**Background**

We build machines for small bottling plants, each to a single customer's order, about six of this kind a year. Their bottle depalletizers leave a stream of empty pallets that someone now piles up by hand. We need a pallet stacker with its own driven roller conveyor, from whose open end a forklift takes the finished stacks.

**Goals**

- Take one empty pallet a minute and build square stacks of ten.
- Lift up to 225 kg of stacked pallets, and hold them if power or air fails.
- Convey a loaded pallet of 1,000 kg. With no stack held, loads up to 900 mm high, pallet included, must pass through to the truck.
- The parts that take hold of the pallets can be changed within 30 minutes with hand tools. One spare set is supplied.
- Our cost stays below EUR 32,000 without the control cabinet.

**Constraints**

- Pallets: EUR, 1,200 x 800 x 144 mm, 25 kg, travelling lengthwise. The openings in their long sides reach 100 mm above the underside.
- The line delivers pallets at 250 mm above the floor.
- Space without the fence and the guard at the truck's entrance: 5.6 m long, 2.2 m wide, 3.3 m high with everything at its highest. The truck comes from the open end, so nothing may stand in its way.
- Mass: at most 1,600 kg.
- Supply: 400 V three-phase, 3 kW of installed motor power, air at 6 bar.
- The hall is damp, with broken glass about.
- The truck's entrance is guarded at the distance given by ISO 13855. Fitters must be able to work safely under the raised lift.
- Our shop cuts, folds, welds and machines steel. Suppliers nearby cast, forge, harden, grind, plate, paint, and mould rubber and plastics.

The designer's answer:

**What the stack asks for**

Ten pallets are built from below. Nine are held up, the tenth runs in underneath, and the nine are set down on it. Nine at 25 kg are the brief's 225 kg. The second load case is sideways: squaring the lowest pallet under the other nine means sliding 250 kg over the rollers. With a friction of 0.7 that takes 250 x 9.81 x 0.7 = 1,720 N.

My first idea is a four-post frame round the stack, which would carry it without overhang. But nine pallets held clear of the next one reach 1,876 mm, so the front beam would have to go above that, with two posts beside the truck's way in. I choose a portal behind the stack, with two arms reaching forward. Its feet run 1,200 mm ahead of the columns, and the stack's middle lies 840 ahead, so the load stands within the feet. The floor anchors are left with knocks from the truck.

**Lifting with an overhang**

Carriage and arms come to about 300 kg by my estimate. With the stack that is 525 kg, or 5,150 N. Two gearmotors or screw jacks would have to be kept in step. One gearmotor turning a shaft with a chain at each column is level by construction and cheaper. The 25-tooth sprockets have a pitch radius of 76 mm, so the load needs 5,150 x 0.076 = 391 N m. A 2.2 kW brake gearmotor, 45:1, gives 600 N m and 0.25 m/s. Its 28 N m brake holds 28 x 45 = 1,260 N m at the shaft when power fails. Each 12B chain carries 2.6 kN and breaks at 29 kN. The motor sits off centre, so the longer side of the 40 mm shaft twists more, but the two sprockets differ by only 0.4 mm at the chain.

The stack hangs nearly 0.9 m ahead of the chains. Cam followers 252 mm apart in height take that moment: 1,104 N x 889 / 252 = 3.9 kN a side from the stack alone, about 5.6 kN with the arms' own weight. They run on C45 bars, hardened and ground on the flanks, and spring pins carry the force into the columns. The followers sit in eccentric bushes, which take out the play. Acetal pads keep the carriage centred sideways.

The lift travels 1,000 mm. Where the carriage just touches its lower buffers, the toes are 8 mm above the conveyor's guard. A stack would already stand on the rollers by then, so carriage and arms land alone. How far their 2,940 N at 0.25 m/s squeeze the rubber has still to be worked out; if it is more than 8 mm, the buffers must be stiffer or their stop blocks higher. At the highest working position their undersides are 1,010 mm above the rollers, for the loads that run straight through.

**Gripping and squaring**

Swinging arms need only a pivot each, but their faces are parallel in one position only, and the front toes travel further than the rear ones. I let the arms slide. Each slider runs on two size 30 profile rails, 340 mm apart, with three ball blocks. The fingers close to 800 mm between their faces, the pallet's width, so the cylinders' stroke ends centre the stack and the two arms need no linkage.

Air is in the hall and cheaper than two more electric axes. A 63 mm cylinder with a 20 mm rod pulls 1,680 N at 6 bar, just short of the 1,720 N. An 80 mm one with a 25 mm rod pulls 2,720 N. Toes reach 75 mm into the lowest pallet's openings, so the stack rests on steel and stays up without air.

The arm is a 100 x 60 x 4 tube. Its worst case is the whole cylinder force on the front finger: 2,720 N x 664 mm over 23,000 mm3 is 79 MPa where the root's cheeks end. The fingers are clamped round the tube with four M8 screws each, so they can be moved or changed. The spare set is the same.

A jammed, skewed pallet can put a cylinder's full 2,720 N on the tip of one finger, 228 mm below the flat of the arm's side. Over 1,667 mm3 that is 372 MPa. A finger of S235 would stay bent, and as it also carries the stack, that could then fall. Thicker fingers would close to less than 800 mm, so they are of S500MC, which yields at 500 MPa. So are the clamps: the upper screws pull on them with 2,720 x 228 / 122 = 5,080 N, and 5,080 N x 27 mm over 417 mm3 is 329 MPa. This steel needs wider bends, 20 mm inside in the fingers and 8 mm in the clamps.

**A lane for 1,000 kg**

The rollers are 80 x 3 tube on sealed bearings, with 21 of them at a pitch of 238.1 mm. A pallet therefore lies on five, with 2 kN on each. The pitch is exactly 15 links of 10B chain, so a 50-link loop closes from roller to roller without a tensioner. One long chain would need take-up and mesh with few teeth at each roller. The price of the loops is that a worn one is replaced, not tightened.

A 0.75 kW worm gearmotor drives the last roller through 13 and 20 teeth. That gives 84 x 20 / 13 = 129 N m, or 3.2 kN at the roller's face. Rolling 1,000 kg takes about 490 N at a resistance of 0.05, and the rest covers the losses of twenty loops in series. The motor's plate slides 6 mm each way to tension its chain.

The left frame is a folded case for the chains. Guard and wall leave 3 mm round each roller, which keeps out most of the glass. Three steel stops, 35 mm above the rollers, square each pallet on its skids, and the forks pass between them.

**Making six a year**

The cost aim and this volume rule out castings and press tools. The structure is hollow section and laser-cut S235 plate, folded where that saves a weld. Frames of 4 mm sheet and a box beam with 4 mm walls also keep the mass down. In plates and sections, apart from drilled and tapped holes, only seats are machined: those of rails and ball blocks are milled, those of the followers reamed after welding. Frames are painted; rollers, fingers and stop bars are zinc-plated. Gearmotors, chains, rails, cylinders, bearings and sensors are bought.

**Wires, hoses, assembly and service**

A terminal box on the right column takes the supply plug. One hanging conduit carries a trunk cable and one hose to the carriage, because the valves ride there. Seven of the eight switches on the back of the portal gather in a junction box on the left foot; the right chain's switch has its own lead to the terminal box.

The portal's sides are anchored first, since the conveyor covers their inner anchors. Then come conveyor, carriage, top beam with its drive, chains, cross plate, arms, wiring and posts. The followers come out through plugged holes in the columns, and a hatch opens on the motor's terminals. For work underneath, a 22 mm pin goes through each column below the carriage. Half the load bends it with 2,575 N x 56 mm, or 138 MPa.

**Check against the brief**

- One pallet a minute: to be tested. The run takes 26 s and the stacking moves 7 s, before creep and settling.
- Square stacks of ten: to be tested. A pallet wider than 800 mm stops the fingers short, and the end switches must still see the pistons.
- 225 kg lifted: met, 391 of 600 N m. Held without power or air: met, by brake and toes, with 1,260 N m against the load's 391.
- 1,000 kg conveyed: met, with 3.2 kN of drive for 490 N. If each of the twenty loops lost 5%, over 1.1 kN would still reach the farthest roller.
- 900 mm loads: met, 1,010 mm.
- Change in 30 minutes: to be tested; it is 16 screws. Spare set: met.
- Cost: not costed. The single lift motor, air cylinders and welded plate serve it, but the bought parts and our shop hours have to be priced before release.
- Delivery height: met, 250 mm.
- Space: met. It is 5.06 m long without the guard at the truck's entrance, 1.99 m wide over that guard's post plates, and 2.92 m high with the stop bars at the end of travel; 5.6, 2.2 and 3.3 m are allowed. The truck passes between the posts, whose plates are 1.57 m apart. Between the side frames only the three low stops stand above the rollers at the open end, and the forks pass between them.
- Mass: met by estimate, 1,360 of 1,600 kg.
- Supply: met, 2.95 of 3 kW of motors at 400 V, and 6 bar.
- Damp and glass: to be tested. The tracks are only oiled and will rust if neglected. They must get hard chrome on their flanks, and the profile rails, also bare steel, have to be ordered with a corrosion-resistant coating.
- ISO 13855: to be tested. With a stop in 0.2 s the distance is 1,600 x 0.2 + 850 = 1,170 mm, so the light barrier's posts stand 1,200 mm before the first roller, and their leads reach that far. Beside the lane's end they would be too near to protect anyone. They stand at the 1,200 mm in the shop test too, and before anything runs there a fence is put up from them round the machine as on site. On site the fence is the line's, so the model leaves it out. The stopping time has to be measured in the first runs, with the opening between the posts fenced off too, and the posts set further out if it is over 0.2 s.
- Work under the lift: met against a fall, with the pins in, the carriage set down on them and the power locked off. Their 138 MPa compares with a yield of 225 MPa for even mild steel of that thickness. Against moving arms it stays open: the centred valves trap air in the cylinders, and hand valves to vent it aren't in the model yet and must be added.

design.py (build123d, millimetres) builds the pieces and their assembly, and ends with product, the parts list, where each made piece names the folder of its shop programs. Its other words: bodies: what moves as one, the first standing still; joins: how the copies of a body hold; joints: a tree, each at 0 in the pose drawn; stops: copies that meet at the end of a range; couples: gears, screws, belts and cables; cables: drawn only; order: each copy with the way it comes from, and how far; show: about six seconds of the product at work; stands: false if it is held, hung or bolted down; mounted: what a wall, door or bench holds; beside: lies by the product; carries: the load of its use; yearly: how many are made in a year; spec: the ratings, loads, sizes and flows of such a product; drives: what moves each axis; tools: tool points with their payload. Part 1 of 5:

FILE: design.py
"""Pallet stacker of a bottle depalletizer: a portal with a chain lift and two sliding arms, over a driven roller conveyor."""

import functools
import math

from build123d import *


X, Y, Z = Vector(1, 0, 0), Vector(0, 1, 0), Vector(0, 0, 1)
SIDES = (1, -1)  # right, then left; the columns' front faces are y = 0
PITCH = {4: 0.7, 5: 0.8, 6: 1, 8: 1.25, 10: 1.5, 12: 1.75, 14: 2, 16: 2}  # ISO 261 coarse
CLEAR = {4: 4.5, 5: 5.5, 6: 6.6, 8: 9, 10: 11, 12: 13.5, 14: 16, 16: 18}  # ISO 273
WASHER = {8: (8.4, 16, 1.6), 10: (10.5, 20, 2), 12: (13, 24, 2.5), 20: (21, 37, 3)}  # ISO 7089
BEND_R = {2: 2, 4: 5, 5: 5, 6: 8, 10: 12}  # inside radius by thickness
STRONG_BEND_R = {5: 8, 10: 20}  # the same for S500MC

# Feet and legs
FOOT_W, FOOT_H, FOOT_WALL = 220, 120, 10
FOOT_X, FOOT_TOP = 675, 235
FOOT_FRONT, FOOT_BACK = -1192, 392
FOOT_END_T, FOOT_END_H = 8, 180
ARCH_TOP_W, ARCH_BOTTOM_W = 100, 180
LEG_T, LEG_W, LEG_H, LEG_REACH = 10, 140, 215, 95
LEG_YS = (FOOT_FRONT + LEG_W / 2, FOOT_BACK - LEG_W / 2)
LEG_BOLT_Y, LEG_BOLT_ZS, ANCHOR_X = 42, (150, 195), 65
OUTER_GUSSET_H, INNER_GUSSET_H, GUSSET_LAND = 195, 125, 8
JACK_YS, JACK_L, ACCESS_D = (-1110, 335), 130, 25
JACK_PAD_W, JACK_PAD_T = 60, 20

# Columns and tracks
PORTAL_W, PORTAL_H, BEAM_H = 1550, 2070, 320
COLUMN_W, COLUMN_D, COLUMN_WALL, CAP_T = 150, 250, 8, 12
COLUMN_OUT = PORTAL_W / 2
COLUMN_IN, COLUMN_X, MID_Y = COLUMN_OUT - COLUMN_W, COLUMN_OUT - COLUMN_W / 2, COLUMN_D / 2
BEAM_Z = PORTAL_H - BEAM_H
COLUMN_L = BEAM_Z - CAP_T - FOOT_TOP
CAP_BOLT_X, CAP_BOLT_Y = 45, 90
WAY_D, CAP_WAY_D, WAY_Y = 25, 40, 185  # cable way through column, cap, beam and foot
TRACK_W, TRACK_BAR_T, TRACK_Z, TRACK_L = 40, 30, 425, 1310
TRACK_GRIND, TRACK_HARD = 0.2, 2  # both flanks are induction-hardened so deep, and ground
TRACK_T = TRACK_BAR_T - 2 * TRACK_GRIND
TRACK_X = COLUMN_IN - TRACK_W
TRACK_PITCH, TRACK_PIN_D, TRACK_PIN_L = 170, 10, 45
TRACK_SCREW_ZS = [520 + TRACK_PITCH * k for k in range(8)]
TRACK_PIN_ZS = [z + TRACK_PITCH / 2 for z in TRACK_SCREW_ZS[:-1]]  # spring pins take the followers' 5.6 kN
TRACK_SINK = 1
TRACK_SINK_D = 2.24 * 8 + 2 * TRACK_SINK  # ISO 10642 M8, sunk under the face
STOP_W, STOP_FOOT_Z = 40, 150  # the lower buffer's post, welded to the foot
BUFFER_D, BUFFER_H, BUFFER_STUD, BUFFER_Y, UPPER_BUFFER_X = 60, 40, 10, 30, 528
LOCK_D, LOCK_L, LOCK_HOLE_D, LOCK_Y, LOCK_ZS = 22, 220, 22.5, 85, (780, 1080)  # for work under the carriage a pin goes through each column, below the side plate
LOCK_PARK = (730, 335)  # else it hangs in the foot
SERVICE_D, SERVICE_Y = 50, 40  # with the carriage on its buffers and the arms propped, the followers come out through the column
STRAP_X, STRAP_Z, STRAP_W, STRAP_H, STRAP_T, STRAP_SCREWS = 725, 1757, 60, 110, 4, (30, 70)  # across the seam of column and beam

# Top beam
FLOOR_T, BEAM_WALL, BEAM_END_T = 10, 4, 6
FLOOR_TOP = BEAM_Z + FLOOR_T
BEAM_INSIDE = COLUMN_D - 2 * BEAM_WALL
LID_T, LID_SKIRT, LID_PLAY, LID_HOLE_D = 2, 140, 1.5, 11  # its springy skirts press their nuts' heads, as high as the play, on the walls
LID_L, LID_W = PORTAL_W - 2 * BEAM_END_T - 2 * LID_PLAY, BEAM_INSIDE - 2 * LID_PLAY
LID_SCREW_SPOTS = [(x, 1975) for x in (-745, 0, 745)] + [(x, 1950) for x in (-460, 460)]
GRIP_X, GRIP_L, GRIP_W, GRIP_DEPTH, GRIP_LIP, GRIP_WALL = 520, 110, 35, 24, 20, 1.5  # recessed handles of the 13 kg lid
RIVET_NUT_D, RIVET_NUT_L, RIVET_NUT_HEAD_D = 11, 12, 15  # M8, as set
VENT_W, VENT_L, VENT_PITCH, VENT_COUNT, VENT_X, VENT_Z = 8, 120, 20, 10, -300, 1865
HATCH_X, HATCH_W, HATCH_H, HATCH_LAP, HATCH_SCREWS = 90, 260, 140, 20, (280, 110)  # behind the lift motor's terminals
BULKHEAD_X, BULKHEAD_T, BULKHEAD_SLOT = 540, 15, 48
BULKHEAD_H = PORTAL_H - LID_SKIRT - FLOOR_TOP  # the lid stands on the bulkheads
CHAIN_WINDOW = 34

# Lift drive: ISO 606 12B-1 chain, DIN 6885 keys, UCF 208 bearings
CHAIN_12B = dict(pitch=19.05, roller=12.07, inner=11.68, outer=22.7, plate=16.1, tooth=11)
LIFT_TEETH, LIFT_SPAN = 25, 79.5 * CHAIN_12B["pitch"]
LIFT_R = CHAIN_12B["pitch"] / 2 / math.sin(math.pi / LIFT_TEETH)
SHAFT_D, SHAFT_Z, SHAFT_LEFT, SHAFT_RIGHT, SHAFT_LEAD = 40, 1845, -620, 755, 0.5
SLIP = 0.05  # the shaft is ground f7 for H7 bores
SHAFT_R = (SHAFT_D - SLIP) / 2
KEY_W, KEY_H, KEY_DEPTH, SPROCKET_KEY_L, GEAR_KEY_L = 12, 8, 5, 36, 110
SPROCKET_HUB_D, SPROCKET_L = 80, 40
FLANGE_W, FLANGE_HOLES, FLANGE_T, FLANGE_L, INSERT_D, INSERT_L = 130, 102, 15, 36, 53, 51
GEAR_X, GEAR_L, GEAR_W, GEAR_BELOW, GEAR_OFFSET, GEAR_PCD = 275, 150, 170, 80, 124, 110
HOLLOW_D, HOLLOW_L = 55, 166
MOTOR_D, MOTOR_L, BRAKE_L = 176, 270, 130
MOTOR_GLAND_Y, MOTOR_GLAND_ZS, MOTOR_GLAND_X = 98, (60, 30), -40
COLLAR_D, COLLAR_L = 63, 18
TORQUE_T, TORQUE_W, TORQUE_HOLE_D, TORQUE_LEVER = 12, 130, 70, 165  # the load presses the ear on the front rubber with 2.4 kN, 1 MPa
EAR_T, EAR_H, EAR_Y, EAR_REACH, EAR_HOLE_D = 15, 70, -15, 48, 30
RUBBER_D, RUBBER_H, DISC_D, DISC_T = 60, 20, 58, 6  # the rubbers are 22 high when free
HORN_T, HORN_SILL, HORN_ABOVE, HORN_SETBACK, HORN_THREAD = 20, 50, 30, 8, 26
SLEEVE_D, SLEEVE_WALL, SLEEVE_L = 22, 4, 2 * RUBBER_H + EAR_T
STUB_D, STUB_L, STUB_THREAD, STUB_COLLAR_D, STUB_COLLAR_L = 12, 32, 18, 25, 26
PILOT_D, PILOT_L, STUB_HOLE_D = 20, 6, 35
ENCODER_D, ENCODER_L, ENCODER_STAND, ENCODER_PLUG_X, ENCODER_SLEEVE_D = 58, 44, 18, 50, 18  # it rides on the stub and follows the shaft's bending
TETHER_L, TETHER_W, TETHER_T = 90, 20, 0.5
IDLER_Z = SHAFT_Z - LIFT_SPAN
IDLER_T, IDLER_W, IDLER_H = 10, 230, 130
IDLER_BOLT_Y, IDLER_BOLT_Z, IDLER_TAKE_UP = 100, 25, 20
PULL_W, PULL_L, PULL_T, PULL_REACH, PULL_SCREW_L = 22, 30, 12, 18, 60  # two screws draw each idler down to the foot and tension its chain
IDLER_SEAT_D, IDLER_RING_D, IDLER_RING_L, IDLER_SHOULDER_D = 20, 30, 18, 28
LIFT_DOWN, LIFT_UP = 320, 680
PALLET_H, PICK, CARRY, TOP = 144, -290, 60, 650  # lift positions: toes in the lowest pallet's openings, the stack clear of the next pallet, and the highest

# Carriage: heights are from its middle
CARRIAGE_Z = 1150
PLATE_W, PLATE_H, PLATE_T, PLATE_Y, PLATE_FLANGE = 1150, 512, 4, -185, 155
SLOT_X, SLOT_BOTTOM, SLOT_TOP = 302, -205, 28
PLATE_SCREW_XS, SHIM_T = (-530, -150, 150, 530), 2  # the plate slides on with play, which shims take up
GIRDER_H, GIRDER_D, GIRDER_WALL, GIRDER_Y = 120, 80, 10, -63
SEAT_W, SEAT_DEPTH = 30, 1  # milled seats of the rails (after welding) and of their blocks
GIRDER_Z = PLATE_H / 2 - PLATE_T - SHIM_T - GIRDER_H / 2
GIRDER_FRONT, GIRDER_BACK = GIRDER_Y - GIRDER_D / 2, GIRDER_Y + GIRDER_D / 2
RAIL_Y = GIRDER_FRONT + SEAT_DEPTH
PAD_D, PAD_L, PAD_STAND, PAD_PLAY, PAD_ZS = 25, 20, 8, 0.5, (-140, -275)  # a screw behind each pad sets the play
PAD_PLATE_W, PAD_PLATE_L, PAD_PLATE_T, PAD_SCREW_Z, PAD_SET_L = 32, 68, 10, 24, 25
SIDE_T, SIDE_BACK, SIDE_TOP, SIDE_BOTTOM = 15, 205, -100, -410
STRIKE_L, STRIKE_T = 65, 15  # pads that land on the buffers
STRIKE_ZS = (SIDE_BOTTOM, BEAM_Z - BUFFER_H - LIFT_UP - CARRIAGE_Z - STRIKE_T)
STOP_X, STOP_TOP = FOOT_X - FOOT_W / 2 - STOP_W / 2, CARRIAGE_Z + SIDE_BOTTOM - LIFT_DOWN - BUFFER_H
SIDE_OUT = TRACK_X - PAD_PLAY - PAD_STAND
SIDE_IN, SIDE_X = SIDE_OUT - SIDE_T, SIDE_OUT - SIDE_T / 2
FLAG_L, FLAG_H, FLAG_Z = 10, 40, -255
WEB_T, WEB_H = 8, 340  # lapped on the girders' backs
WEB_BACK = GIRDER_BACK + WEB_T
FOLLOWER_D, FOLLOWER_W, FOLLOWER_STUD_D, FOLLOWER_STUD_L, FOLLOWER_ZS = 47, 24, 20, 41, (-130, -382)  # KR 47
FOLLOWER_Y = (TRACK_T + FOLLOWER_D) / 2 + 0.05
ECCENTRIC_D, ECCENTRIC_L, ECCENTRIC_FLANGE_D, ECCENTRIC_FLANGE_T, ECCENTRICITY = 25, 14, 39, 10, 1
COMB_T, COMB_L, COMB_FRONT, COMB_SPACER_T, COMB_SPACER_W, COMB_BOLT_Y, COMB_BOLT_PITCH = 10, 130, -5, 15, 40, 15, 40
COMB_Z = SHAFT_Z - 50 * CHAIN_12B["pitch"] - CARRIAGE_Z
COMB_HALF = COMB_L / 2 + CHAIN_12B["pitch"] / 2 - 5
TRIM, TRIM_W, TRIM_L, TRIM_T, TRIM_GAP, TRIM_SCREW_L = 5, 30, 35, 15, 13, 45  # a screw on each comb levels the carriage by so much each way
CHAIN_X = SIDE_OUT + COMB_SPACER_T + COMB_T / 2
SPROCKET_X = CHAIN_X + CHAIN_12B["tooth"] / 2 - SPROCKET_L / 2
KEEPER_W, KEEPER_T, KEEPER_L, KEEPER_SCREW_Z = 30, 20, 100, 30
KEEPER_Y = MID_Y - LIFT_R + CHAIN_12B["plate"] / 2 + 0.5 + KEEPER_T / 2
BAR_X, BAR_W, BAR_WALL, BAR_BOTTOM, BAR_STRAIGHT, BAR_BEND_R, BAR_ANGLE, BAR_TIP = 225, 40, 3, -380, 1220, 200, 15, 200
BAR_LEAD = 90  # the lower end leans 30 back, and wedges a pallet that stands short up to its stop
LUG_L, LUG_H, LUG_T, LUG_ZS, LUG_SCREW_X = 170, 50, 8, (168, -223), 62

# Arm guides (size 30 profile rails) and ISO 15552 cylinders of 80 bore, which centre a full stack on the rollers
RAIL_W, RAIL_H, RAIL_L, RAIL_Z, RAIL_CBORE = 28, 26, 1150, 170, 12
RAIL_SCREW_XS = [80 * (k - 6.5) for k in range(14)]
BLOCK_W, BLOCK_H, BLOCK_L, BLOCK_HOLES = 60, 45, 120, (60, 40)
BLOCK_SPOTS = ((390, RAIL_Z), (512, RAIL_Z), (512, -RAIL_Z))
ARM_STROKE, BORE_D, ROD_D, ROD_THREAD_L, ROD_STAND, PISTON_L = 320, 80, 25, 40, 46, 60
CYLINDER_W, CYLINDER_CAP, CYLINDER_HOLES, CYLINDER_Z, PORT_D = 93, 34, 72, 65, 16.7
CYLINDER_L = ARM_STROKE + PISTON_L + 2 * CYLINDER_CAP
MOUNT_H, MOUNT_T, MOUNT_REACH, MOUNT_HOLES = 63, 6, 41, 63
CYLINDER_Y = GIRDER_BACK - MOUNT_H
COUPLER_D, COUPLER_L, COUPLER_STAND, COUPLER_STUD = 45, 79, 13, 40  # it floats 1 and tilts 4 degrees, so the rod takes no side load
ROD_LUG_T, ROD_LUG_W, ROD_LUG_EDGE, LUG_BASE_T, LUG_BASE_L, LUG_BASE_W = 15, 56, 24, 10, 100, 90
ROD_LUG_SCREW_XS, ROD_LUG_SCREW_Z = (395, 465), 31
LUG_BASE_X = sum(ROD_LUG_SCREW_XS) / 2
ROD_LUG_X = LUG_BASE_X - ROD_LUG_T / 2
CYLINDER_X = ROD_LUG_X - COUPLER_L - COUPLER_STAND - ARM_STROKE - ROD_STAND
PORT_XS, BOSS_D, BOSS_L = (-CYLINDER_CAP / 2, CYLINDER_CAP / 2 - CYLINDER_L), 45, 35
REED_XS, REED_L, REED_H = [-CYLINDER_CAP - PISTON_L / 2 - travel for travel in (0, ARM_STROKE)], 30, 7  # over the piston's magnet at both ends

# Sliders, arms and fingers
SLIDER_T, SLIDER_BACK = 20, RAIL_Y - BLOCK_H + SEAT_DEPTH
SLIDER_SEAT_Z = RAIL_Z - BLOCK_W / 2 - 2  # beyond this its back is milled flat for the blocks
SLIDER_FRONT = SLIDER_BACK - SLIDER_T
SLIDER_IN, SLIDER_TOP, SLIDER_CHAMFER, SLIDER_SHOULDER_X, SLIDER_SLOPE = 343, 205, 90, 572, 85
ARM_X, ARM_Z, ARM_W, ARM_H, ARM_WALL = 760, -265, 60, 100, 4
ARM_BACK, ARM_TIP, ARM_CAP_T = -200, -1330, 4
ROOT_T, ROOT_IN, ROOT_BOTTOM, ROOT_TOP = 15, 625, -182, 22
ROOT_Y, ROOT_Z = SLIDER_FRONT - ROOT_T, (ROOT_BOTTOM + ROOT_TOP) / 2
CHEEK_T, CHEEK_TOP_L, CHEEK_FOOT_L = 6, 110, 200
ROOT_OUT = ARM_X + ARM_W / 2 + CHEEK_T
ROOT_BOLT_XS, ROOT_BOLT_PITCH = (647, 697), 76
RIB_T, RIB_DEPTH, RIB_LAND, COVER_T, COVER_INSET = 8, 45, 20, 4, 5  # the ribs stay behind the stop bars' faces
FINGER_YS = (-625, -1045)  # the set that works, clamped on the arms
FINGER_W, FINGER_T, FINGER_BELOW, FINGER_ABOVE = 100, 10, 265, 120
FLARE_L, FLARE_ANGLE = 80, 30
TOE_T, TOE_W, TOE_REACH, TOE_HEEL, TOE_TAPER = 10, 130, 75, 40, 25
CLAMP_T, CLAMP_PINCH, CLAMP_PLAY, CLAMP_H, CLAMP_SCREW_Y, CLAMP_SCREW_Z = 5, 1, 0.4, 196, 30, 80
FINGER_X = ARM_X - ARM_W / 2
SPARE_X, SPARE_YS = 805, (-760, -960)  # a second set of fingers stands by the feet

# Conveyor: ISO 606 10B-1 chain from roller to roller, sealed 6204 bearings
CHAIN_10B = dict(pitch=15.875, roller=10.16, inner=9.65, outer=19.6, plate=14.7, tooth=9)  # outer: over the pins
ROLLER_D, ROLLER_WALL, ROLLER_L, ROLLER_Z, ROLLER_TEETH = 80, 3, 900, 210, 20
ROLLER_PITCH = 15 * CHAIN_10B["pitch"]
MODULES, MODULE_ROLLERS, CONVEYOR_Y, FIRST_ROLLER = 3, 7, -1550, 70
MODULE_L, ROLLERS = MODULE_ROLLERS * ROLLER_PITCH, MODULES * MODULE_ROLLERS
MODULE_YS = [CONVEYOR_Y + k * MODULE_L for k in range(MODULES)]
AXLE_YS = [FIRST_ROLLER + k * ROLLER_PITCH for k in range(MODULE_ROLLERS)]
ROLLER_YS = [start + y for start in MODULE_YS for y in AXLE_YS]
FRAME_T, FRAME_BOTTOM, FRAME_TOP = 4, 100, 280
CASE_X, CASE_W, CASE_LIP, CASE_TOP = -515, 68, 35, 277  # the left frame is the chain case
PLAIN_X, PLAIN_W = 459, 45
GUARD_T, GUARD_W, GUARD_OUTER, GUARD_SCREW_Z = 2, 72, 38, 260
ROLLER_GAP, WALL_SEAM, WALL_BOTTOM, WALL_SCREW_Z = 3, 2, 114, 124  # guard and wall shut the chain case round the rollers
GUARD_SCREW_YS = (190, 700, 1200)
AXLE_D, AXLE_THREAD, SPACER_D, SPACER_BORE, SPACER_L = 20, 24, 26, 20.5, 5.5
ROLLER_FLOAT = 0.5  # at each end, for the sawn and welded roller's length
AXLE_BAR_D, AXLE_JOURNAL_L, AXLE_SLIP = 22, 22, 0.02  # g6 under the standing inner rings
AXLE_LEFT = CASE_X + FRAME_T
AXLE_L = PLAIN_X - AXLE_LEFT
BEARING_D, BEARING_W, BEARING_RING_D, BEARING_PRESS = 47, 14, 28.6, 0.015
HUB_PLUG_D, HUB_PLUG_L, HUB_FLANGE_D, HUB_FLANGE_T, HUB_BORE = 73.7, 20, 79, 3, 41
HUB_SLEEVE_D, HUB_SHOULDER_D = 60, 70
HUB_STOCK = 0.5  # a side, bored out of the seats once the roller is welded
DRIVE_HUB_L = -ROLLER_L / 2 - AXLE_LEFT - SPACER_L - ROLLER_FLOAT
CHAIN_XS = (-492, -467)
CROSS_W, CROSS_H, CROSS_WALL, CROSS_UNDER, LEVEL_X = 80, 40, 4, (2, 6), 410
BUSH_D, BUSH_WALL = 24, 3  # the levelling nuts clamp on these
SOLE_D, SOLE_T, SOLE_ANCHOR = 80, 6, 58  # each levelling foot has a lug for an M12 floor anchor
CROSS_L = PLAIN_X + PLAIN_W - CASE_X
CROSS_X = CASE_X + CROSS_L / 2
END_W, END_WALL, END_Z, END_CAP_T = 60, 4, 210, 4
HOOK_XS, HOOK_T, HOOK_FACE_Y, HOOK_TOP = (-350, 0, 350), 15, -1440, 285  # every pallet's three skids run against these, 7 clear of the stop bars
HOOK_HEEL, HOOK_CHAMFER, HOOK_SCREW_Y, HOOK_THREAD, HOOK_ACCESS_D = 30, 15, 12, 20, 15
SPLICE_T, SPLICE_L, SPLICE_H, SPLICE_Y, SPLICE_ZS = 5, 84, 70, 25, (145, 185)  # the screws' low heads lie inside, 4 clear of the chains
PINION_TEETH, PINION_Z, PINION_SPAN, PINION_BORE, PINION_HUB_L = 13, 175, 105.7, 25, 30
PINION_PHASE = 0.45  # of a pitch: the motor chain's rollers lie in both wheels' gaps
PINION_Y = AXLE_YS[-1] + math.sqrt(PINION_SPAN**2 - (ROLLER_Z - PINION_Z) ** 2)
WORM_FLANGE_D, WORM_PCD, WORM_PILOT, WORM_X, WORM_OFFSET, WORM_GLAND = 110, 95, 80, 115, 63, (-255, 170)
MOTOR_PLATE_W, MOTOR_PLATE_T, MOTOR_TAKE_UP, MOTOR_BOLT_Y, MOTOR_BOLT_Z = 132, 8, 6, 45, 54  # the gearmotor slides 6 each way on its plate's slots, to fit and tension its chain
MOTOR_WINDOW_W, MOTOR_WINDOW_H, MOTOR_WINDOW_R = 96, 84, 8  # in the frame, for its shaft and its screws' heads
WELD_NUT_W, WELD_NUT_H = 14, 6.5  # DIN 928 M8
WORM_FACE = CASE_X - MOTOR_PLATE_T
SENSOR_ROD_D, SENSOR_Y, SENSOR_Z, SENSOR_OUT, SENSOR_UP, SENSOR_BEND_R, SENSOR_THREAD = 12, 240, 230, 90, 160, 30, 34
SENSOR_START = FRAME_T + 13

POST_X, POST_Y, POST_W, POST_WALL, POST_H, POST_CAP_T = 890, -2720, 80, 5, 2070, 4  # the light barrier is 1200 before the first roller
POST_PLATE_W, POST_PLATE_T, POST_ANCHORS = 210, 12, 160
GRID_W, GRID_D, GRID_L, GRID_Z, GRID_EAR, BEAM_PITCH = 30, 40, 960, 700, 18, 400
POST_STOP_Z, POST_RESET_Z, POST_WAY_Z, BUTTON_D, BUTTON_BODY = 1300, 1220, 60, 22, 44  # buttons in the outer face, their lead inside

# Electrics and air
BOX_H, BOX_W, BOX_D, BOX_WALL, BOX_LID, BOX_Z = 500, 200, 120, 1.5, 15, 1485
BOX_SCREW_Y, BOX_SCREW_Z, BOX_WAY_Z = 80, 228, 195
STRIP_W, STRIP_H, STRIP_RAIL, STRIP_L, SMALL_STRIP_L, STRIP_BOSS = 44, 50, 14, 290, 135, 10
SOCKET_X, SOCKET_Y, SOCKET_HOLES, SOCKET_CUT, SOCKET_INSERT = 62, -45, (32, 83), (35, 60), 16  # the panel cut-out of size 10B
COLUMN_GLAND_D, COLUMN_GLAND_YS = 20, (WAY_Y - 16, WAY_Y + 16)  # one for each cable
TRUNK_GLAND, AIR_GLAND, EARTH_GLAND, CHAIN_GLAND = (82, 25), (90, 80), (20, -65), (50, 60)
STUD_L, BOX_STUD, LID_STUD = 12, (-65, -5), (25, 35)  # earth studs
EARTH_Z, BOND_Y, BOND_Z, EYE_T, EYE_NECK, EYE_L, TOOTHED_T = 1150, -170, 150, 1, 7, 16, 0.7  # earth screws of the portal and the conveyor
STOP_BUTTON_Y, STOP_BUTTON_Z = -35, 95
FILTER_Z, FILTER_SCREW_Y, FILTER_PLUG = 1170, 22, (54, 20, -37)
SMALL_W, SMALL_L, SMALL_H, SMALL_WALL, SMALL_X, SMALL_YS = 170, 180, 85, 3, 680, {1: -450, -1: -285}
SMALL_SCREW, SMALL_WAY_Y = (65, -65), 60
GLAND_PITCH, GLAND_Z = 26, 24  # a socket spanner fits each
GLAND_SPOTS = {1: [(k * GLAND_PITCH, GLAND_Z) for k in (-2.5, 1, 2.5)], -1: [((2.5 - k) * GLAND_PITCH, GLAND_Z + row * GLAND_PITCH) for k in range(6) for row in range(2)]}
SWITCH_GAP, SWITCH_L = 4, 66
SWITCH_ZS = [CARRIAGE_Z + FLAG_Z + lift for lift in (PICK, PICK + PALLET_H, CARRY, TOP)]
LIMIT_STEP, CHAIN_SWITCH_Z = 35, 1690  # the flag's edge reaches a final limit switch 15 before the buffer; a switch watches each chain's rear run
SWITCH_T, SWITCH_H, SWITCH_SCREW_REACH = 4, 32, (86, 116)
CONDUIT_D, CONDUIT_THREAD, CONDUIT_STAND, CONDUIT_X, CONDUIT_Z, CONDUIT_LOOP_Z = 34, 32, 46, 725, 1080, 530
HANGER_T, HANGER_H, HANGER_REACH, HANGER_W, HANGER_SCREW_Z = 4, 55, 78, 90, 36
HANGER_Z, HANGER_SCREW_YS, FIXED_HANGER_SCREW_X = -290, (162, 190), 28
CONDUIT_Y = COLUMN_D + CONDUIT_STAND
DUCT_X, DUCT_L, DUCT_W, DUCT_H, DUCT_SLOT, DUCT_PITCH, DUCT_SLOTS, DUCT_SCREW_X = -65, 550, 50, 56, 10, 25, 21, 240
DECK_Y = -135  # valves, duct and distributor stand in a row on the cross plate
VALVE_X, VALVE_L, VALVE_W, VALVE_SCREW_X, VALVE_PORT_Z = -425, 120, 70, 67, 30
VALVE_PORT_XS, VALVE_PLUG_Y, VALVE_PLUG_Z = (-48, -32, -8, 8, 40), -15, 22
HUB_BOX_X, HUB_BOX_L, HUB_BOX_W, HUB_BOX_SCREW_X = 385, 90, 50, 52
HUB_BOX_PLUGS = ((-12, 12), (-12, 28), (12, 12), (12, 24), (12, 36))  # the valves' M12, then four M8
GIRDER_WAY_Y, FEED_X, FEED_Z, REED_WAY_X, TRUNK_WAY_X = -56, 535, -195, 185, 490  # hoses and leads run inside the carriage and its girders
HOSE_WAY_XS, VALVE_WAY_XS = (80, 120), [VALVE_X + x for x in (-40, 0, 40)]
SADDLE_W, SADDLE_H, SADDLE_B, SADDLE_T, SADDLE_SCREW = 22, 11, 12, 1.5, 20
CLIP_STAND, CLIP_Y, CLIP_RUN, CLIP_RAMP = 3, MODULE_L - SPLICE_Y, 80, 90  # a lined clip holds the conveyor's cable so far off the seam of two frames
WEB_SADDLE_XS, SIDE_SADDLE_Y, COLUMN_SADDLE_X, COLUMN_SADDLE_ZS = (-340, -170, 240, 380), 85, -745, (450, 850, 1250)
POWER_D, BRAKE_D, TRUNK_D, POST_LEAD_D, LEAD_D, EARTH_D, REED_D, HOSE_D, BEND_RATIO = 10, 7, 8, 6, 5, 4.5, 3, 8, 3.3
LINK_D = 10  # the link and the foot cable, 25 x 0.25 mm2
CORE_X, RETURN_X, PAIR_YS, CONDUIT_PAIR = 37, 96, (-4.5, 5.5), 6  # where cables meet the terminals, and lie side by side
OUTER_LANE_X, FRAME_LANE_Z, CROSS_LANE_Y, GAP_LANE_X, HOSE_PAIR = 900, 230, -24, 540, 4.2
RISE_Y = POST_Y + 120  # where the light grids' leads leave the floor


def at(x=0, y=0, z=0, up=Z, along=None):
    """The place of a piece whose z points along up, and its x along along."""
    return Plane((x, y, z), x_dir=along or (Y if abs(up.X) > 0.5 else X), z_dir=up).location


def riding(x, y, z, up=Z, along=None):
    """A place on the carriage."""
    return at(x, y, CARRIAGE_Z + z, up, along)


def both(half):
    return (half, -half)


def holes(d, depth, way, spots):
    with Locations([at(*spot, up=-way) for spot in spots]):
        Hole(d / 2, depth)


def blind_threads(d, depth, way, spots):
    """Threads of that depth, with three pitches of core hole beyond."""
    holes(d, depth, way, spots)
    holes(core_d(d), depth + 3 * PITCH[d], way, spots)


def core_d(d):
    return round(d - PITCH[d] + 0.01, 1)


def block(xs, ys, zs, mode=Mode.ADD):
    with Locations((sum(xs) / 2, sum(ys) / 2, sum(zs) / 2)):
        Box(abs(xs[1] - xs[0]), abs(ys[1] - ys[0]), abs(zs[1] - zs[0]), mode=mode)


def pegs(d, length, way, spots, mode=Mode.ADD):
    with Locations([at(*spot, up=way) for spot in spots]):
        Cylinder(d / 2, length, align=(Align.CENTER, Align.CENTER, Align.MIN), mode=mode)


def hollow_section(w, h, wall):
    """EN 10219 hollow section."""
    with BuildSketch() as section:
        RectangleRounded(w, h, 2 * wall)
        RectangleRounded(w - 2 * wall, h - 2 * wall, wall, mode=Mode.SUBTRACT)
    return section.sketch


def outline(corners, radius=0):
    with BuildSketch() as shape:
        with BuildLine():
            Polyline(*corners, close=True)
        make_face()
        if radius:
            fillet(shape.vertices(), radius)
    face = shape.face()
    return face if face.normal_at().Z > 0 else -face


def folded(corners, t, radii=BEND_R):
    """The section of a folded sheet, from the corners of its middle line."""
    points = [Vector(*corner) for corner in corners]
    normals = [Z.cross((b - a).normalized()) for a, b in zip(points, points[1:])]
    mitres = [normals[0], *((m + n) / (1 + m.dot(n)) for m, n in zip(normals, normals[1:])), normals[-1]]
    left, right = ([p + m * (s * t / 2) for p, m in zip(points, mitres)] for s in SIDES)
    face = outline(left + right[::-1])
    for k, (m, n) in enumerate(zip(normals, normals[1:]), 1):
        inside, outside = (left, right) if m.cross(n).Z > 0 else (right, left)
        for corner, radius in ((inside[k], radii[t]), (outside[k], radii[t] + t)):
            face = face.fillet_2d(radius, [face.vertices().sort_by_distance(corner)[0]])
    return face


def turned(corners):
    """A half section from (diameter, z) corners, to revolve about z."""
    return Plane.XZ * outline([(d / 2, z) for d, z in corners])


def square_spots(half):
    return [(u, v) for u in both(half) for v in both(half)]


# Portal

IDLER_FACE = COLUMN_IN - IDLER_T
PULL_X, PULL_Z = IDLER_FACE - PULL_REACH, IDLER_Z - IDLER_H / 2


def foot(side):
    with BuildPart() as part:
        extrude(Plane.XZ.offset(-FOOT_BACK) * hollow_section(FOOT_W, FOOT_H, FOOT_WALL), FOOT_BACK - FOOT_FRONT)
        middle, top, through = FOOT_TOP - FOOT_H / 2, FOOT_H / 2, FOOT_WALL + 4
        for s in SIDES:
            holes(10, through, -s * X, [(s * FOOT_W / 2, y + dy, z - middle) for y in LEG_YS for dy in both(LEG_BOLT_Y) for z in LEG_BOLT_ZS])
        holes(ACCESS_D, through, -Z, [(0, y, top) for y in JACK_YS])
        holes(CLEAR[16], through, Z, [(0, y, -top) for y in JACK_YS])
        holes(LOCK_HOLE_D, FOOT_H, -Z, [(side * (LOCK_PARK[0] - FOOT_X), LOCK_PARK[1], top)])
        holes(8, through, -Z, [(side * (PULL_X - FOOT_X), MID_Y + y, top) for y in both(IDLER_BOLT_Y)])
        box_x = side * (SMALL_X - FOOT_X)
        holes(6, through, -Z, [(box_x + dx, SMALL_YS[side] + SMALL_SCREW[1], top) for dx in both(SMALL_SCREW[0])])
        if side > 0:
            holes(WAY_D, through, -Z, [(COLUMN_X - FOOT_X, WAY_Y, top), (box_x, SMALL_YS[side] + SMALL_WAY_Y, top)])
            holes(WAY_D, through, Z, [(COLUMN_X - FOOT_X, WAY_Y, -top)])
            holes(6, through, X, [(-FOOT_W / 2, BOND_Y, BOND_Z - middle)])
    return part.part


def make_right_foot():
    return foot(1)


def make_left_foot():
    return foot(-1)


def make_foot_end():
    with BuildPart() as part:
        with BuildSketch() as plate:
            Rectangle(FOOT_W, FOOT_END_H, align=(Align.CENTER, Align.MAX))
            fillet(plate.vertices().group_by(Axis.Y)[-1], 2 * FOOT_WALL)
            add(outline([(-ARCH_BOTTOM_W / 2, -FOOT_END_H), (ARCH_BOTTOM_W / 2, -FOOT_END_H), (ARCH_TOP_W / 2, -FOOT_H), (-ARCH_TOP_W / 2, -FOOT_H)]), mode=Mode.SUBTRACT)
        extrude(amount=FOOT_END_T / 2, both=True)
    return part.part


def make_jack_pad():
    with BuildPart() as part:
        with BuildSketch():
            RectangleRounded(JACK_PAD_W, JACK_PAD_W, 6)
            Circle(16 / 2, mode=Mode.SUBTRACT)
        extrude(amount=JACK_PAD_T)
    return part.part


def make_leg():
    with BuildPart() as part:
        extrude(Plane.XZ * folded([(LEG_T / 2, LEG_H), (LEG_T / 2, LEG_T / 2), (LEG_REACH, LEG_T / 2)], LEG_T), LEG_W / 2, both=True)
        holes(CLEAR[10], LEG_T, X, [(0, y, z) for y in both(LEG_BOLT_Y) for z in LEG_BOLT_ZS])
        holes(CLEAR[16], LEG_T, Z, [(ANCHOR_X, y, 0) for y in both(LEG_BOLT_Y)])  # M16 floor anchors
    return part.part


def gusset(height):
    reach, corner = LEG_REACH - GUSSET_LAND, LEG_T + BEND_R[LEG_T] + 2
    with BuildPart() as part:
        extrude(outline([(corner, LEG_T), (reach, LEG_T), (reach, LEG_T + GUSSET_LAND), (LEG_T + GUSSET_LAND, height), (LEG_T, height), (LEG_T, corner)]), LEG_T / 2, both=True)
    return part.part


def make_outer_gusset():
    return gusset(OUTER_GUSSET_H)


def make_inner_gusset():
    return gusset(INNER_GUSSET_H)


IDLER_BOLT_SPOTS = [(y, z) for y in both(IDLER_BOLT_Y) for z in both(IDLER_BOLT_Z)]
SERVICE_SPOTS = [(y, CARRIAGE_Z - LIFT_DOWN + z) for z in FOLLOWER_ZS for y in both(SERVICE_Y)]
STRAP_SPOTS = [(x, z) for z in both(STRAP_SCREWS[1] / 2) for x in both(STRAP_SCREWS[0] / 2)]  # the beam's, then the column's
FLAG_TIP, CHAIN_TIP = SIDE_BACK + FLAG_L + SWITCH_GAP, MID_Y + LIFT_R + CHAIN_12B["plate"] / 2 + SWITCH_GAP
SWITCH_TIPS = ([Vector(-SIDE_X, FLAG_TIP, z) for z in (*SWITCH_ZS, SWITCH_ZS[0] - LIMIT_STEP, SWITCH_ZS[-1] + LIMIT_STEP)]
               + [Vector(x, CHAIN_TIP, CHAIN_SWITCH_Z) for x in both(-CHAIN_X)])  # positions, final limits, left and right chain
SWITCH_SCREW_SPOTS = [(tip.X + math.copysign(reach, tip.X), tip.Z) for tip in SWITCH_TIPS for reach in SWITCH_SCREW_REACH]


def column(side):
    with BuildPart() as part:
        extrude(hollow_section(COLUMN_W, COLUMN_D, COLUMN_WALL), COLUMN_L)
        inner, outer, through = -side * COLUMN_W / 2, side * COLUMN_W / 2, COLUMN_WALL + 4
        holes(8, through, side * X, [(inner, 0, z - FOOT_TOP) for z in TRACK_SCREW_ZS])
        holes(TRACK_PIN_D, through, side * X, [(inner, 0, z - FOOT_TOP) for z in TRACK_PIN_ZS])
        holes(8, through, side * X, [(inner, y, IDLER_Z + z - FOOT_TOP) for y, z in IDLER_BOLT_SPOTS])
        holes(SERVICE_D, COLUMN_W, side * X, [(inner, y, z - FOOT_TOP) for y, z in SERVICE_SPOTS])
        holes(LOCK_HOLE_D, COLUMN_W, side * X, [(inner, LOCK_Y - MID_Y, z - FOOT_TOP) for z in LOCK_ZS])
        holes(6, through, Y, [(side * (STRAP_X - COLUMN_X) + x, -MID_Y, STRAP_Z + z - FOOT_TOP) for x, z in STRAP_SPOTS[2:]])
        holes(6, through, -Y, [(x - side * COLUMN_X, MID_Y, z - FOOT_TOP) for x, z in SWITCH_SCREW_SPOTS if x * side > 0])
        if side > 0:
            holes(8, through, -X, [(outer, y, BOX_Z + z - FOOT_TOP) for y in both(BOX_SCREW_Y) for z in both(BOX_SCREW_Z)])
            holes(COLUMN_GLAND_D, through, -X, [(outer, y - MID_Y, BOX_Z + z - FOOT_TOP) for y in COLUMN_GLAND_YS for z in both(BOX_WAY_Z)])  # M20 x 1.5
            holes(6, through, -X, [(outer, EARTH_GLAND[1], EARTH_Z - FOOT_TOP)])
            holes(6, through, -X, [(outer, WAY_Y - MID_Y + y, FILTER_Z + 40 - FOOT_TOP) for y in both(FILTER_SCREW_Y)])
            holes(8, through, -Y, [(CONDUIT_X - COLUMN_X + x, MID_Y, CONDUIT_Z + HANGER_SCREW_Z - FOOT_TOP) for x in both(FIXED_HANGER_SCREW_X)])
        else:
            holes(5, through, -Y, [(COLUMN_X + COLUMN_SADDLE_X + SADDLE_SCREW, MID_Y, z - FOOT_TOP) for z in COLUMN_SADDLE_ZS])
    return part.part


def make_right_column():
    return column(1)


def make_left_column():
    return column(-1)


def make_column_cap():
    with BuildPart() as part:
        with BuildSketch():
            RectangleRounded(COLUMN_W, COLUMN_D, 2 * COLUMN_WALL)
            with GridLocations(2 * CAP_BOLT_X, 2 * CAP_BOLT_Y, 2, 2):
                Circle(12 / 2, mode=Mode.SUBTRACT)
            with Locations((0, WAY_Y - MID_Y)):
                Circle(CAP_WAY_D / 2, mode=Mode.SUBTRACT)
        extrude(amount=CAP_T)
    return part.part


def make_track():
    with BuildPart() as part:
        block((0, TRACK_W), both(TRACK_T / 2), (0, TRACK_L))
        with Locations([at(0, 0, z - TRACK_Z, up=-X) for z in TRACK_SCREW_ZS]):
            CounterSinkHole(CLEAR[8] / 2, TRACK_SINK_D / 2, counter_sink_angle=90)
        holes(TRACK_PIN_D, TRACK_W, X, [(0, 0, z - TRACK_Z) for z in TRACK_PIN_ZS])
    return part.part


def make_stop_block():
    with BuildPart() as part:
        block(both(STOP_W / 2), both(BUFFER_D / 2), (STOP_FOOT_Z - STOP_TOP, 0))
        blind_threads(10, BUFFER_STUD + 3, -Z, [(0, 0, 0)])
    return part.part


def make_seam_strap():
    with BuildPart() as part:
        with BuildSketch():
            RectangleRounded(STRAP_W, STRAP_H, 5)
            with Locations(STRAP_SPOTS):
                Circle(CLEAR[6] / 2, mode=Mode.SUBTRACT)
        extrude(amount=STRAP_T)
    return part.part


def lug(length, width, t, d, reach):
    """A plate that is welded on by its edge at x = 0, with a hole so far out."""
    with BuildPart() as part:
        with BuildSketch() as plate:
            Rectangle(length, width, align=(Align.MIN, Align.CENTER))
            fillet(plate.vertices().group_by(Axis.X)[-1], 6)
            if d:
                with Locations((reach, 0)):
                    Circle(d / 2, mode=Mode.SUBTRACT)
        extrude(amount=t)
    return part.part


def make_idler_lug():
    return lug(PULL_L, PULL_W, PULL_T, CLEAR[8], PULL_REACH)


def make_idler_plate():
    with BuildPart() as part:
        with BuildSketch():
            RectangleRounded(IDLER_W, IDLER_H, 4)
            Circle(IDLER_SEAT_D / 2, mode=Mode.SUBTRACT)
            with Locations(IDLER_BOLT_SPOTS):
                SlotCenterToCenter(IDLER_TAKE_UP, IDLER_T, rotation=90, mode=Mode.SUBTRACT)
        extrude(amount=IDLER_T / 2, both=True)
    return part.part


IDLER_SHOULDER_L = COLUMN_IN - IDLER_T - CHAIN_X - IDLER_RING_L / 2
IDLER_PIN_TOP = IDLER_SHOULDER_L + IDLER_RING_L - 0.5
IDLER_SPIGOT_D, IDLER_SPIGOT_L, IDLER_THREAD = IDLER_SEAT_D - 0.3, IDLER_T - 4, 18


def make_idler_pin():
    seat = IDLER_SEAT_D - 0.01
    with BuildPart() as part:
        revolve(turned([(0, -IDLER_SPIGOT_L), (IDLER_SPIGOT_D - 2, -IDLER_SPIGOT_L), (IDLER_SPIGOT_D, 1 - IDLER_SPIGOT_L), (IDLER_SPIGOT_D, 0), (IDLER_SHOULDER_D, 0), (IDLER_SHOULDER_D, IDLER_SHOULDER_L),
                        (seat, IDLER_SHOULDER_L), (seat, IDLER_PIN_TOP - 1), (seat - 2, IDLER_PIN_TOP), (0, IDLER_PIN_TOP)]), Axis.Z)
        blind_threads(8, IDLER_THREAD, -Z, [(0, 0, IDLER_PIN_TOP)])
    return part.part


def make_switch_bracket():
    with BuildPart() as part:
        with BuildSketch():
            left, right = -SWITCH_H / 2, SWITCH_SCREW_REACH[-1] + 15
            add(outline([(left, -SWITCH_H / 2), (right, -SWITCH_H / 2), (right, SWITCH_H / 2), (left, SWITCH_H / 2)], 6))
            Circle(18.5 / 2, mode=Mode.SUBTRACT)  # M18 proximity switch
            with Locations([(x, 0) for x in SWITCH_SCREW_REACH]):
                Circle(CLEAR[6] / 2, mode=Mode.SUBTRACT)
        extrude(amount=SWITCH_T / 2, both=True)
    return part.part


def hanger(start, end, screws):
    """An angle with the conduit's hole at x = 0; its back is y = 0."""
    with BuildPart() as part:
        extrude(Plane.YZ.offset(start) * folded([(HANGER_T / 2, HANGER_H), (HANGER_T / 2, HANGER_T / 2), (HANGER_REACH, HANGER_T / 2)], HANGER_T), end - start, dir=X)
        holes(CONDUIT_THREAD + 0.5, HANGER_T, Z, [(0, CONDUIT_STAND, 0)])
        holes(CLEAR[8], HANGER_T, Y, [(x, 0, HANGER_SCREW_Z) for x in screws])
    return part.part


def make_fixed_hanger():
    return hanger(-HANGER_W / 2, HANGER_W / 2, both(FIXED_HANGER_SCREW_X))


def make_moving_hanger():
    return hanger(HANGER_SCREW_YS[0] - CONDUIT_Y - 16, HANGER_REACH - CONDUIT_STAND, [y - CONDUIT_Y for y in HANGER_SCREW_YS])


# Top beam and lift drive


def make_beam_floor():
    with BuildPart() as part:
        with BuildSketch():
            Rectangle(PORTAL_W, BEAM_INSIDE)
            with Locations([(x, 0) for x in both(COLUMN_X)]), GridLocations(2 * CAP_BOLT_X, 2 * CAP_BOLT_Y, 2, 2):
                Circle(CLEAR[12] / 2, mode=Mode.SUBTRACT)
            with GridLocations(2 * CHAIN_X, 2 * LIFT_R, 2, 2):
                RectangleRounded(CHAIN_WINDOW, CHAIN_WINDOW, 5, mode=Mode.SUBTRACT)
            with Locations((COLUMN_X, WAY_Y - MID_Y)):
                Circle(WAY_D / 2, mode=Mode.SUBTRACT)
            with Locations([(x, BUFFER_Y - MID_Y) for x in both(UPPER_BUFFER_X)]):
                Circle(10 / 2, mode=Mode.SUBTRACT)
        extrude(amount=FLOOR_T)
    return part.part


def vent_slots():
    with BuildSketch() as slots:
        with GridLocations(VENT_PITCH, 0, VENT_COUNT, 1):
            SlotOverall(VENT_L, VENT_W, rotation=90)
    return slots.sketch


def beam_wall(vented):
    with BuildPart() as part:
        with BuildSketch():
            Rectangle(PORTAL_W, BEAM_H, align=(Align.CENTER, Align.MIN))
            with Locations([(x, z - BEAM_Z) for x, z in LID_SCREW_SPOTS]):
                Circle(LID_HOLE_D / 2, mode=Mode.SUBTRACT)
            if vented:
                with Locations((VENT_X, VENT_Z - BEAM_Z)):
                    add(vent_slots(), mode=Mode.SUBTRACT)
                with Locations((HATCH_X, VENT_Z - BEAM_Z)):
                    RectangleRounded(HATCH_W, HATCH_H, 10, mode=Mode.SUBTRACT)
                    with GridLocations(*HATCH_SCREWS, 2, 2):
                        Circle(4 / 2, mode=Mode.SUBTRACT)
            else:
                with Locations([(s * STRAP_X + x, STRAP_Z + z - BEAM_Z) for s in SIDES for x, z in STRAP_SPOTS[:2]]):
                    Circle(6 / 2, mode=Mode.SUBTRACT)
        extrude(amount=BEAM_WALL / 2, both=True)
    return part.part


def make_beam_front():
    return beam_wall(False)


def make_beam_back():
    return beam_wall(True)


def make_hatch():
    with BuildPart() as part:
        with BuildSketch():
            RectangleRounded(HATCH_W + 2 * HATCH_LAP, HATCH_H + 2 * HATCH_LAP, 10)
            add(vent_slots(), mode=Mode.SUBTRACT)
            with GridLocations(*HATCH_SCREWS, 2, 2):
                Circle(CLEAR[4] / 2, mode=Mode.SUBTRACT)
        extrude(amount=BEAM_WALL)
    return part.part


def beam_end(for_encoder):
    with BuildPart() as part:
        with BuildSketch():
            Rectangle(BEAM_INSIDE, BEAM_H - FLOOR_T, align=(Align.CENTER, Align.MIN))
            if for_encoder:
                with Locations((0, SHAFT_Z - FLOOR_TOP)):
                    Circle(STUB_HOLE_D / 2, mode=Mode.SUBTRACT)
                    with Locations((0, TETHER_L)):
                        Circle(5 / 2, mode=Mode.SUBTRACT)
        extrude(amount=BEAM_END_T / 2, both=True)
    return part.part


def make_right_beam_end():
    return beam_end(True)


def make_left_beam_end():
    return beam_end(False)


def make_bulkhead():
    with BuildPart() as part:
        with BuildSketch():
            Rectangle(BEAM_INSIDE, BULKHEAD_H, align=(Align.CENTER, Align.MIN))
            with Locations((0, SHAFT_Z - FLOOR_TOP + BULKHEAD_H / 2)):
                SlotCenterToCenter(BULKHEAD_H, BULKHEAD_SLOT, rotation=90, mode=Mode.SUBTRACT)
            with Locations((0, SHAFT_Z - FLOOR_TOP)), GridLocations(FLANGE_HOLES, FLANGE_HOLES, 2, 2):
                Circle(14 / 2, mode=Mode.SUBTRACT)
        extrude(amount=BULKHEAD_T / 2, both=True)
    return part.part


def make_beam_lid():
    half = (LID_W - LID_T) / 2
    with BuildPart() as part:
        extrude(Plane.YZ * folded([(-half, -LID_SKIRT), (-half, -LID_T / 2), (half, -LID_T / 2), (half, -LID_SKIRT)], LID_T), LID_L / 2, both=True)
        for s in SIDES:
            holes(RIVET_NUT_D, LID_T, -s * Y, [(x, s * LID_W / 2, z - PORTAL_H) for x, z in LID_SCREW_SPOTS])
        with BuildSketch():
            with GridLocations(2 * GRIP_X, 0, 2, 1):
                RectangleRounded(GRIP_L, GRIP_W, 10)
        extrude(amount=-LID_T, mode=Mode.SUBTRACT)
    return part.part


KEYWAYS = ((SPROCKET_X, SPROCKET_KEY_L), (-SPROCKET_X, SPROCKET_KEY_L), (GEAR_X, GEAR_KEY_L))
PILOT_DEPTH, PILOT_POINT, SHAFT_THREAD = PILOT_L + 1, 0.3 * PILOT_D, PILOT_L + STUB_THREAD + 3


def make_lift_shaft():
    with BuildPart() as part:
        pegs(2 * SHAFT_R, SHAFT_RIGHT - SHAFT_LEFT, X, [(SHAFT_LEFT, 0, 0)])
        chamfer(part.edges().filter_by(GeomType.CIRCLE), SHAFT_LEAD)
        with BuildSketch(Plane.XY.offset(SHAFT_D / 2 - KEY_DEPTH)):
            for x, length in KEYWAYS:
                with Locations((x, 0)):
                    SlotOverall(length, KEY_W)  # DIN 6885 A
        extrude(amount=KEY_DEPTH, mode=Mode.SUBTRACT)
        holes(PILOT_D, PILOT_DEPTH, -X, [(SHAFT_RIGHT, 0, 0)])
        with Locations(at(SHAFT_RIGHT - PILOT_DEPTH, up=-X)):
            Cone(PILOT_D / 2, 0, PILOT_POINT, align=(Align.CENTER, Align.CENTER, Align.MIN), mode=Mode.SUBTRACT)
        blind_threads(10, SHAFT_THREAD, -X, [(SHAFT_RIGHT, 0, 0)])
    return part.part


def make_shaft_collar():
    bore = SHAFT_D
    with BuildPart() as part:
        revolve(turned([(bore + 2, 0), (COLLAR_D - 2, 0), (COLLAR_D, 1), (COLLAR_D, COLLAR_L - 1), (COLLAR_D - 2, COLLAR_L), (bore + 2, COLLAR_L), (bore, COLLAR_L - 1), (bore, 1)]), Axis.Z)
        holes(8, COLLAR_D / 2, -Y, [(0, COLLAR_D / 2, COLLAR_L / 2)])
    return part.part


TORQUE_X = GEAR_X + GEAR_L / 2
HORN_X, HORN_Y = TORQUE_X + TORQUE_T + EAR_REACH, EAR_Y - SLEEVE_L / 2 - DISC_T
GEAR_SPOTS = square_spots(GEAR_PCD / 2 * math.cos(math.radians(45)))


def make_torque_arm():
    half, top = TORQUE_W / 2, TORQUE_LEVER + EAR_H / 2
    with BuildPart() as part:
        with BuildSketch():
            add(outline([(-half, -half), (half, -half), (half, half), (EAR_Y + EAR_H / 2, top), (EAR_Y - EAR_H / 2, top), (-half, half)], 10))
            Circle(TORQUE_HOLE_D / 2, mode=Mode.SUBTRACT)
            with Locations(GEAR_SPOTS):
                Circle(CLEAR[12] / 2, mode=Mode.SUBTRACT)
        extrude(amount=TORQUE_T)
    return part.part


def make_torque_ear():
    return lug(EAR_REACH + EAR_H / 2, EAR_H, EAR_T, EAR_HOLE_D, EAR_REACH)

def make_torque_anchor():
    """A low bulkhead under the shaft; its horn stands before the torque arm's ear and takes the rubbers' push along the tangent."""
    half, bolt = BEAM_INSIDE / 2, SHAFT_Z + TORQUE_LEVER - FLOOR_TOP
    with BuildPart() as part:
        with BuildSketch() as plate:
            add(outline([(-half, 0), (half, 0), (half, HORN_SILL), (HORN_Y, HORN_SILL), (HORN_Y, bolt + HORN_ABOVE), (HORN_SETBACK - half, bolt + HORN_ABOVE), (HORN_SETBACK - half, BULKHEAD_H), (-half, BULKHEAD_H)]))
            fillet(plate.vertices().sort_by_distance((HORN_Y, HORN_SILL))[0], 20)
        extrude(amount=HORN_T / 2, both=True)
        blind_threads(12, HORN_THREAD, -X, [(HORN_Y, bolt, 0)])
    return part.part


def sleeve(d, wall, length):
    with BuildPart() as part:
        with BuildSketch():
            Circle(d / 2)
            Circle(d / 2 - wall, mode=Mode.SUBTRACT)
        extrude(amount=length)
    return part.part


def make_torque_sleeve():
    """The bolt is tightened on it, so the rubbers are squeezed by a tenth and no more."""
    return sleeve(SLEEVE_D, SLEEVE_WALL, SLEEVE_L)


STUB_RELIEF_D, STUB_RELIEF_L, STUB_SLIP, STUB_TOMMY_Z, TOMMY_D = 7.8, 3, 0.02, 7, 4


def make_encoder_stub():
    """Its pilot centres it in the shaft's reamed end."""
    tip, seat, pilot, end, relief = STUB_COLLAR_L + STUB_L, STUB_D - STUB_SLIP, PILOT_D - STUB_SLIP, -PILOT_L - STUB_THREAD, -PILOT_L - STUB_RELIEF_L
    with BuildPart() as part:
        revolve(turned([(0, end), (8, end), (10, end + 1), (10, relief), (STUB_RELIEF_D, relief), (STUB_RELIEF_D, -PILOT_L), (pilot - 1, -PILOT_L), (pilot, 0.5 - PILOT_L), (pilot, 0), (STUB_COLLAR_D, 0),
                        (STUB_COLLAR_D, STUB_COLLAR_L), (seat, STUB_COLLAR_L), (seat, tip - 0.5), (seat - 1, tip), (0, tip)]), Axis.Z)
        holes(TOMMY_D, STUB_COLLAR_D, -Y, [(0, STUB_COLLAR_D / 2, STUB_TOMMY_Z)])
    return part.part


# Carriage

UNDER_WAY_XS, DECK_WAY_XS = (*HOSE_WAY_XS, REED_WAY_X, FEED_X), (*VALVE_WAY_XS, REED_WAY_X, TRUNK_WAY_X)


def girder(upper):
    """Both are drawn as the upper one lies; the lower one is turned over."""
    through, way_y = GIRDER_WALL + 4, GIRDER_WAY_Y - GIRDER_Y
    with BuildPart() as part:
        extrude(Plane.YZ * hollow_section(GIRDER_D, GIRDER_H, GIRDER_WALL), SIDE_IN, both=True)
        block(both(SIDE_IN), (-GIRDER_D / 2, SEAT_DEPTH - GIRDER_D / 2), [RAIL_Z - GIRDER_Z + z for z in both(SEAT_W / 2)], Mode.SUBTRACT)
        holes(8, through, Y, [(x, -GIRDER_D / 2, RAIL_Z - GIRDER_Z) for x in RAIL_SCREW_XS])
        holes(8, through, -Z, [(x, 0, GIRDER_H / 2) for x in PLATE_SCREW_XS])
        if upper:
            holes(WAY_D, 2 * GIRDER_WALL, Z, [(x, way_y, -GIRDER_H / 2) for x in UNDER_WAY_XS])
            holes(WAY_D, 2 * GIRDER_WALL, -Z, [(x, way_y, GIRDER_H / 2) for x in DECK_WAY_XS])
        else:
            holes(WAY_D, 2 * GIRDER_WALL, Z, [(-FEED_X, way_y, -GIRDER_H / 2)])
            holes(WAY_D, through, -Y, [(-FEED_X, GIRDER_D / 2, -FEED_Z - GIRDER_Z)])
    return part.part


def make_girder():
    return girder(False)


def make_deck_girder():
    return girder(True)


MOUNT_SCREW_XS = (CYLINDER_X + MOUNT_REACH, CYLINDER_X - CYLINDER_L - MOUNT_REACH)


def make_carriage_web():
    with BuildPart() as part:
        with BuildSketch():
            Rectangle(2 * SIDE_IN, WEB_H)
            with Locations([(s * x, s * CYLINDER_Z + z) for s in SIDES for x in MOUNT_SCREW_XS for z in both(MOUNT_HOLES / 2)]):
                Circle(10 / 2, mode=Mode.SUBTRACT)
            with Locations([(x, math.copysign(SADDLE_SCREW, x)) for x in WEB_SADDLE_XS]):
                Circle(5 / 2, mode=Mode.SUBTRACT)
        extrude(amount=WEB_T / 2, both=True)
    return part.part


FOLLOWER_SPOTS = [(MID_Y + y, z) for z in FOLLOWER_ZS for y in both(FOLLOWER_Y)]
COMB_BOLT_ZS = (-COMB_BOLT_PITCH, 0, COMB_BOLT_PITCH)


def make_side_plate():
    top, front = GIRDER_Z + GIRDER_H / 2, RAIL_Y + 1
    flag = [(SIDE_BACK, FLAG_Z - FLAG_H / 2 - FLAG_L), (SIDE_BACK + FLAG_L, FLAG_Z - FLAG_H / 2), (SIDE_BACK + FLAG_L, FLAG_Z + FLAG_H / 2), (SIDE_BACK, FLAG_Z + FLAG_H / 2 + FLAG_L)]
    with BuildPart() as part:
        with BuildSketch():
            add(outline([(front, -top), (WEB_BACK, -top), (WEB_BACK, SIDE_BOTTOM), (SIDE_BACK, SIDE_BOTTOM), *flag, (SIDE_BACK, SIDE_TOP), (WEB_BACK, SIDE_TOP), (WEB_BACK, top), (front, top)], 5))
            with Locations([(y, z + ECCENTRICITY) for y, z in FOLLOWER_SPOTS]):
                Circle(ECCENTRIC_D / 2, mode=Mode.SUBTRACT)
            with Locations([(MID_Y, z) for z in PAD_ZS]):
                Circle((PAD_D + 0.5) / 2, mode=Mode.SUBTRACT)
                with GridLocations(0, 2 * PAD_SCREW_Z, 1, 2):
                    Circle(6 / 2, mode=Mode.SUBTRACT)
            with Locations([(COMB_BOLT_Y, COMB_Z + z) for z in COMB_BOLT_ZS]):
                SlotCenterToCenter(2 * TRIM, CLEAR[10], rotation=90, mode=Mode.SUBTRACT)
            with Locations((SIDE_SADDLE_Y, FEED_Z + SADDLE_SCREW)):
                Circle(5 / 2, mode=Mode.SUBTRACT)
            with Locations([(KEEPER_Y, COMB_Z + z) for z in both(KEEPER_SCREW_Z)]):
                Circle(CLEAR[8] / 2, mode=Mode.SUBTRACT)
            with Locations([(y, HANGER_Z + HANGER_SCREW_Z) for y in HANGER_SCREW_YS]):
                Circle(8 / 2, mode=Mode.SUBTRACT)
        extrude(amount=SIDE_T / 2, both=True)
    return part.part


def make_buffer_pad():
    return lug(STRIKE_L, BUFFER_D, STRIKE_T, 0, 0)


def make_trim_lug():
    return lug(TRIM_L, TRIM_W, TRIM_T, 10, CHAIN_X - SIDE_OUT)


ECCENTRIC_SPIGOT_D, ECCENTRIC_TOMMY_DEPTH = ECCENTRIC_D - 0.04, 6


def make_eccentric():
    with BuildPart() as part:
        revolve(turned([(0, -ECCENTRIC_L), (ECCENTRIC_SPIGOT_D - 1, -ECCENTRIC_L), (ECCENTRIC_SPIGOT_D, 0.5 - ECCENTRIC_L), (ECCENTRIC_SPIGOT_D, 0), (ECCENTRIC_FLANGE_D, 0),
                        (ECCENTRIC_FLANGE_D, ECCENTRIC_FLANGE_T), (0, ECCENTRIC_FLANGE_T)]), Axis.Z)
        holes(FOLLOWER_STUD_D, ECCENTRIC_L + ECCENTRIC_FLANGE_T, -Z, [(ECCENTRICITY, 0, ECCENTRIC_FLANGE_T)])
        holes(TOMMY_D, ECCENTRIC_TOMMY_DEPTH, X, [(-ECCENTRIC_FLANGE_D / 2, 0, ECCENTRIC_FLANGE_T / 2)])
    return part.part


def make_wear_pad():
    with BuildPart() as part:
        pegs(PAD_D, PAD_L, Z, [(0, 0, 0)])
    return part.part
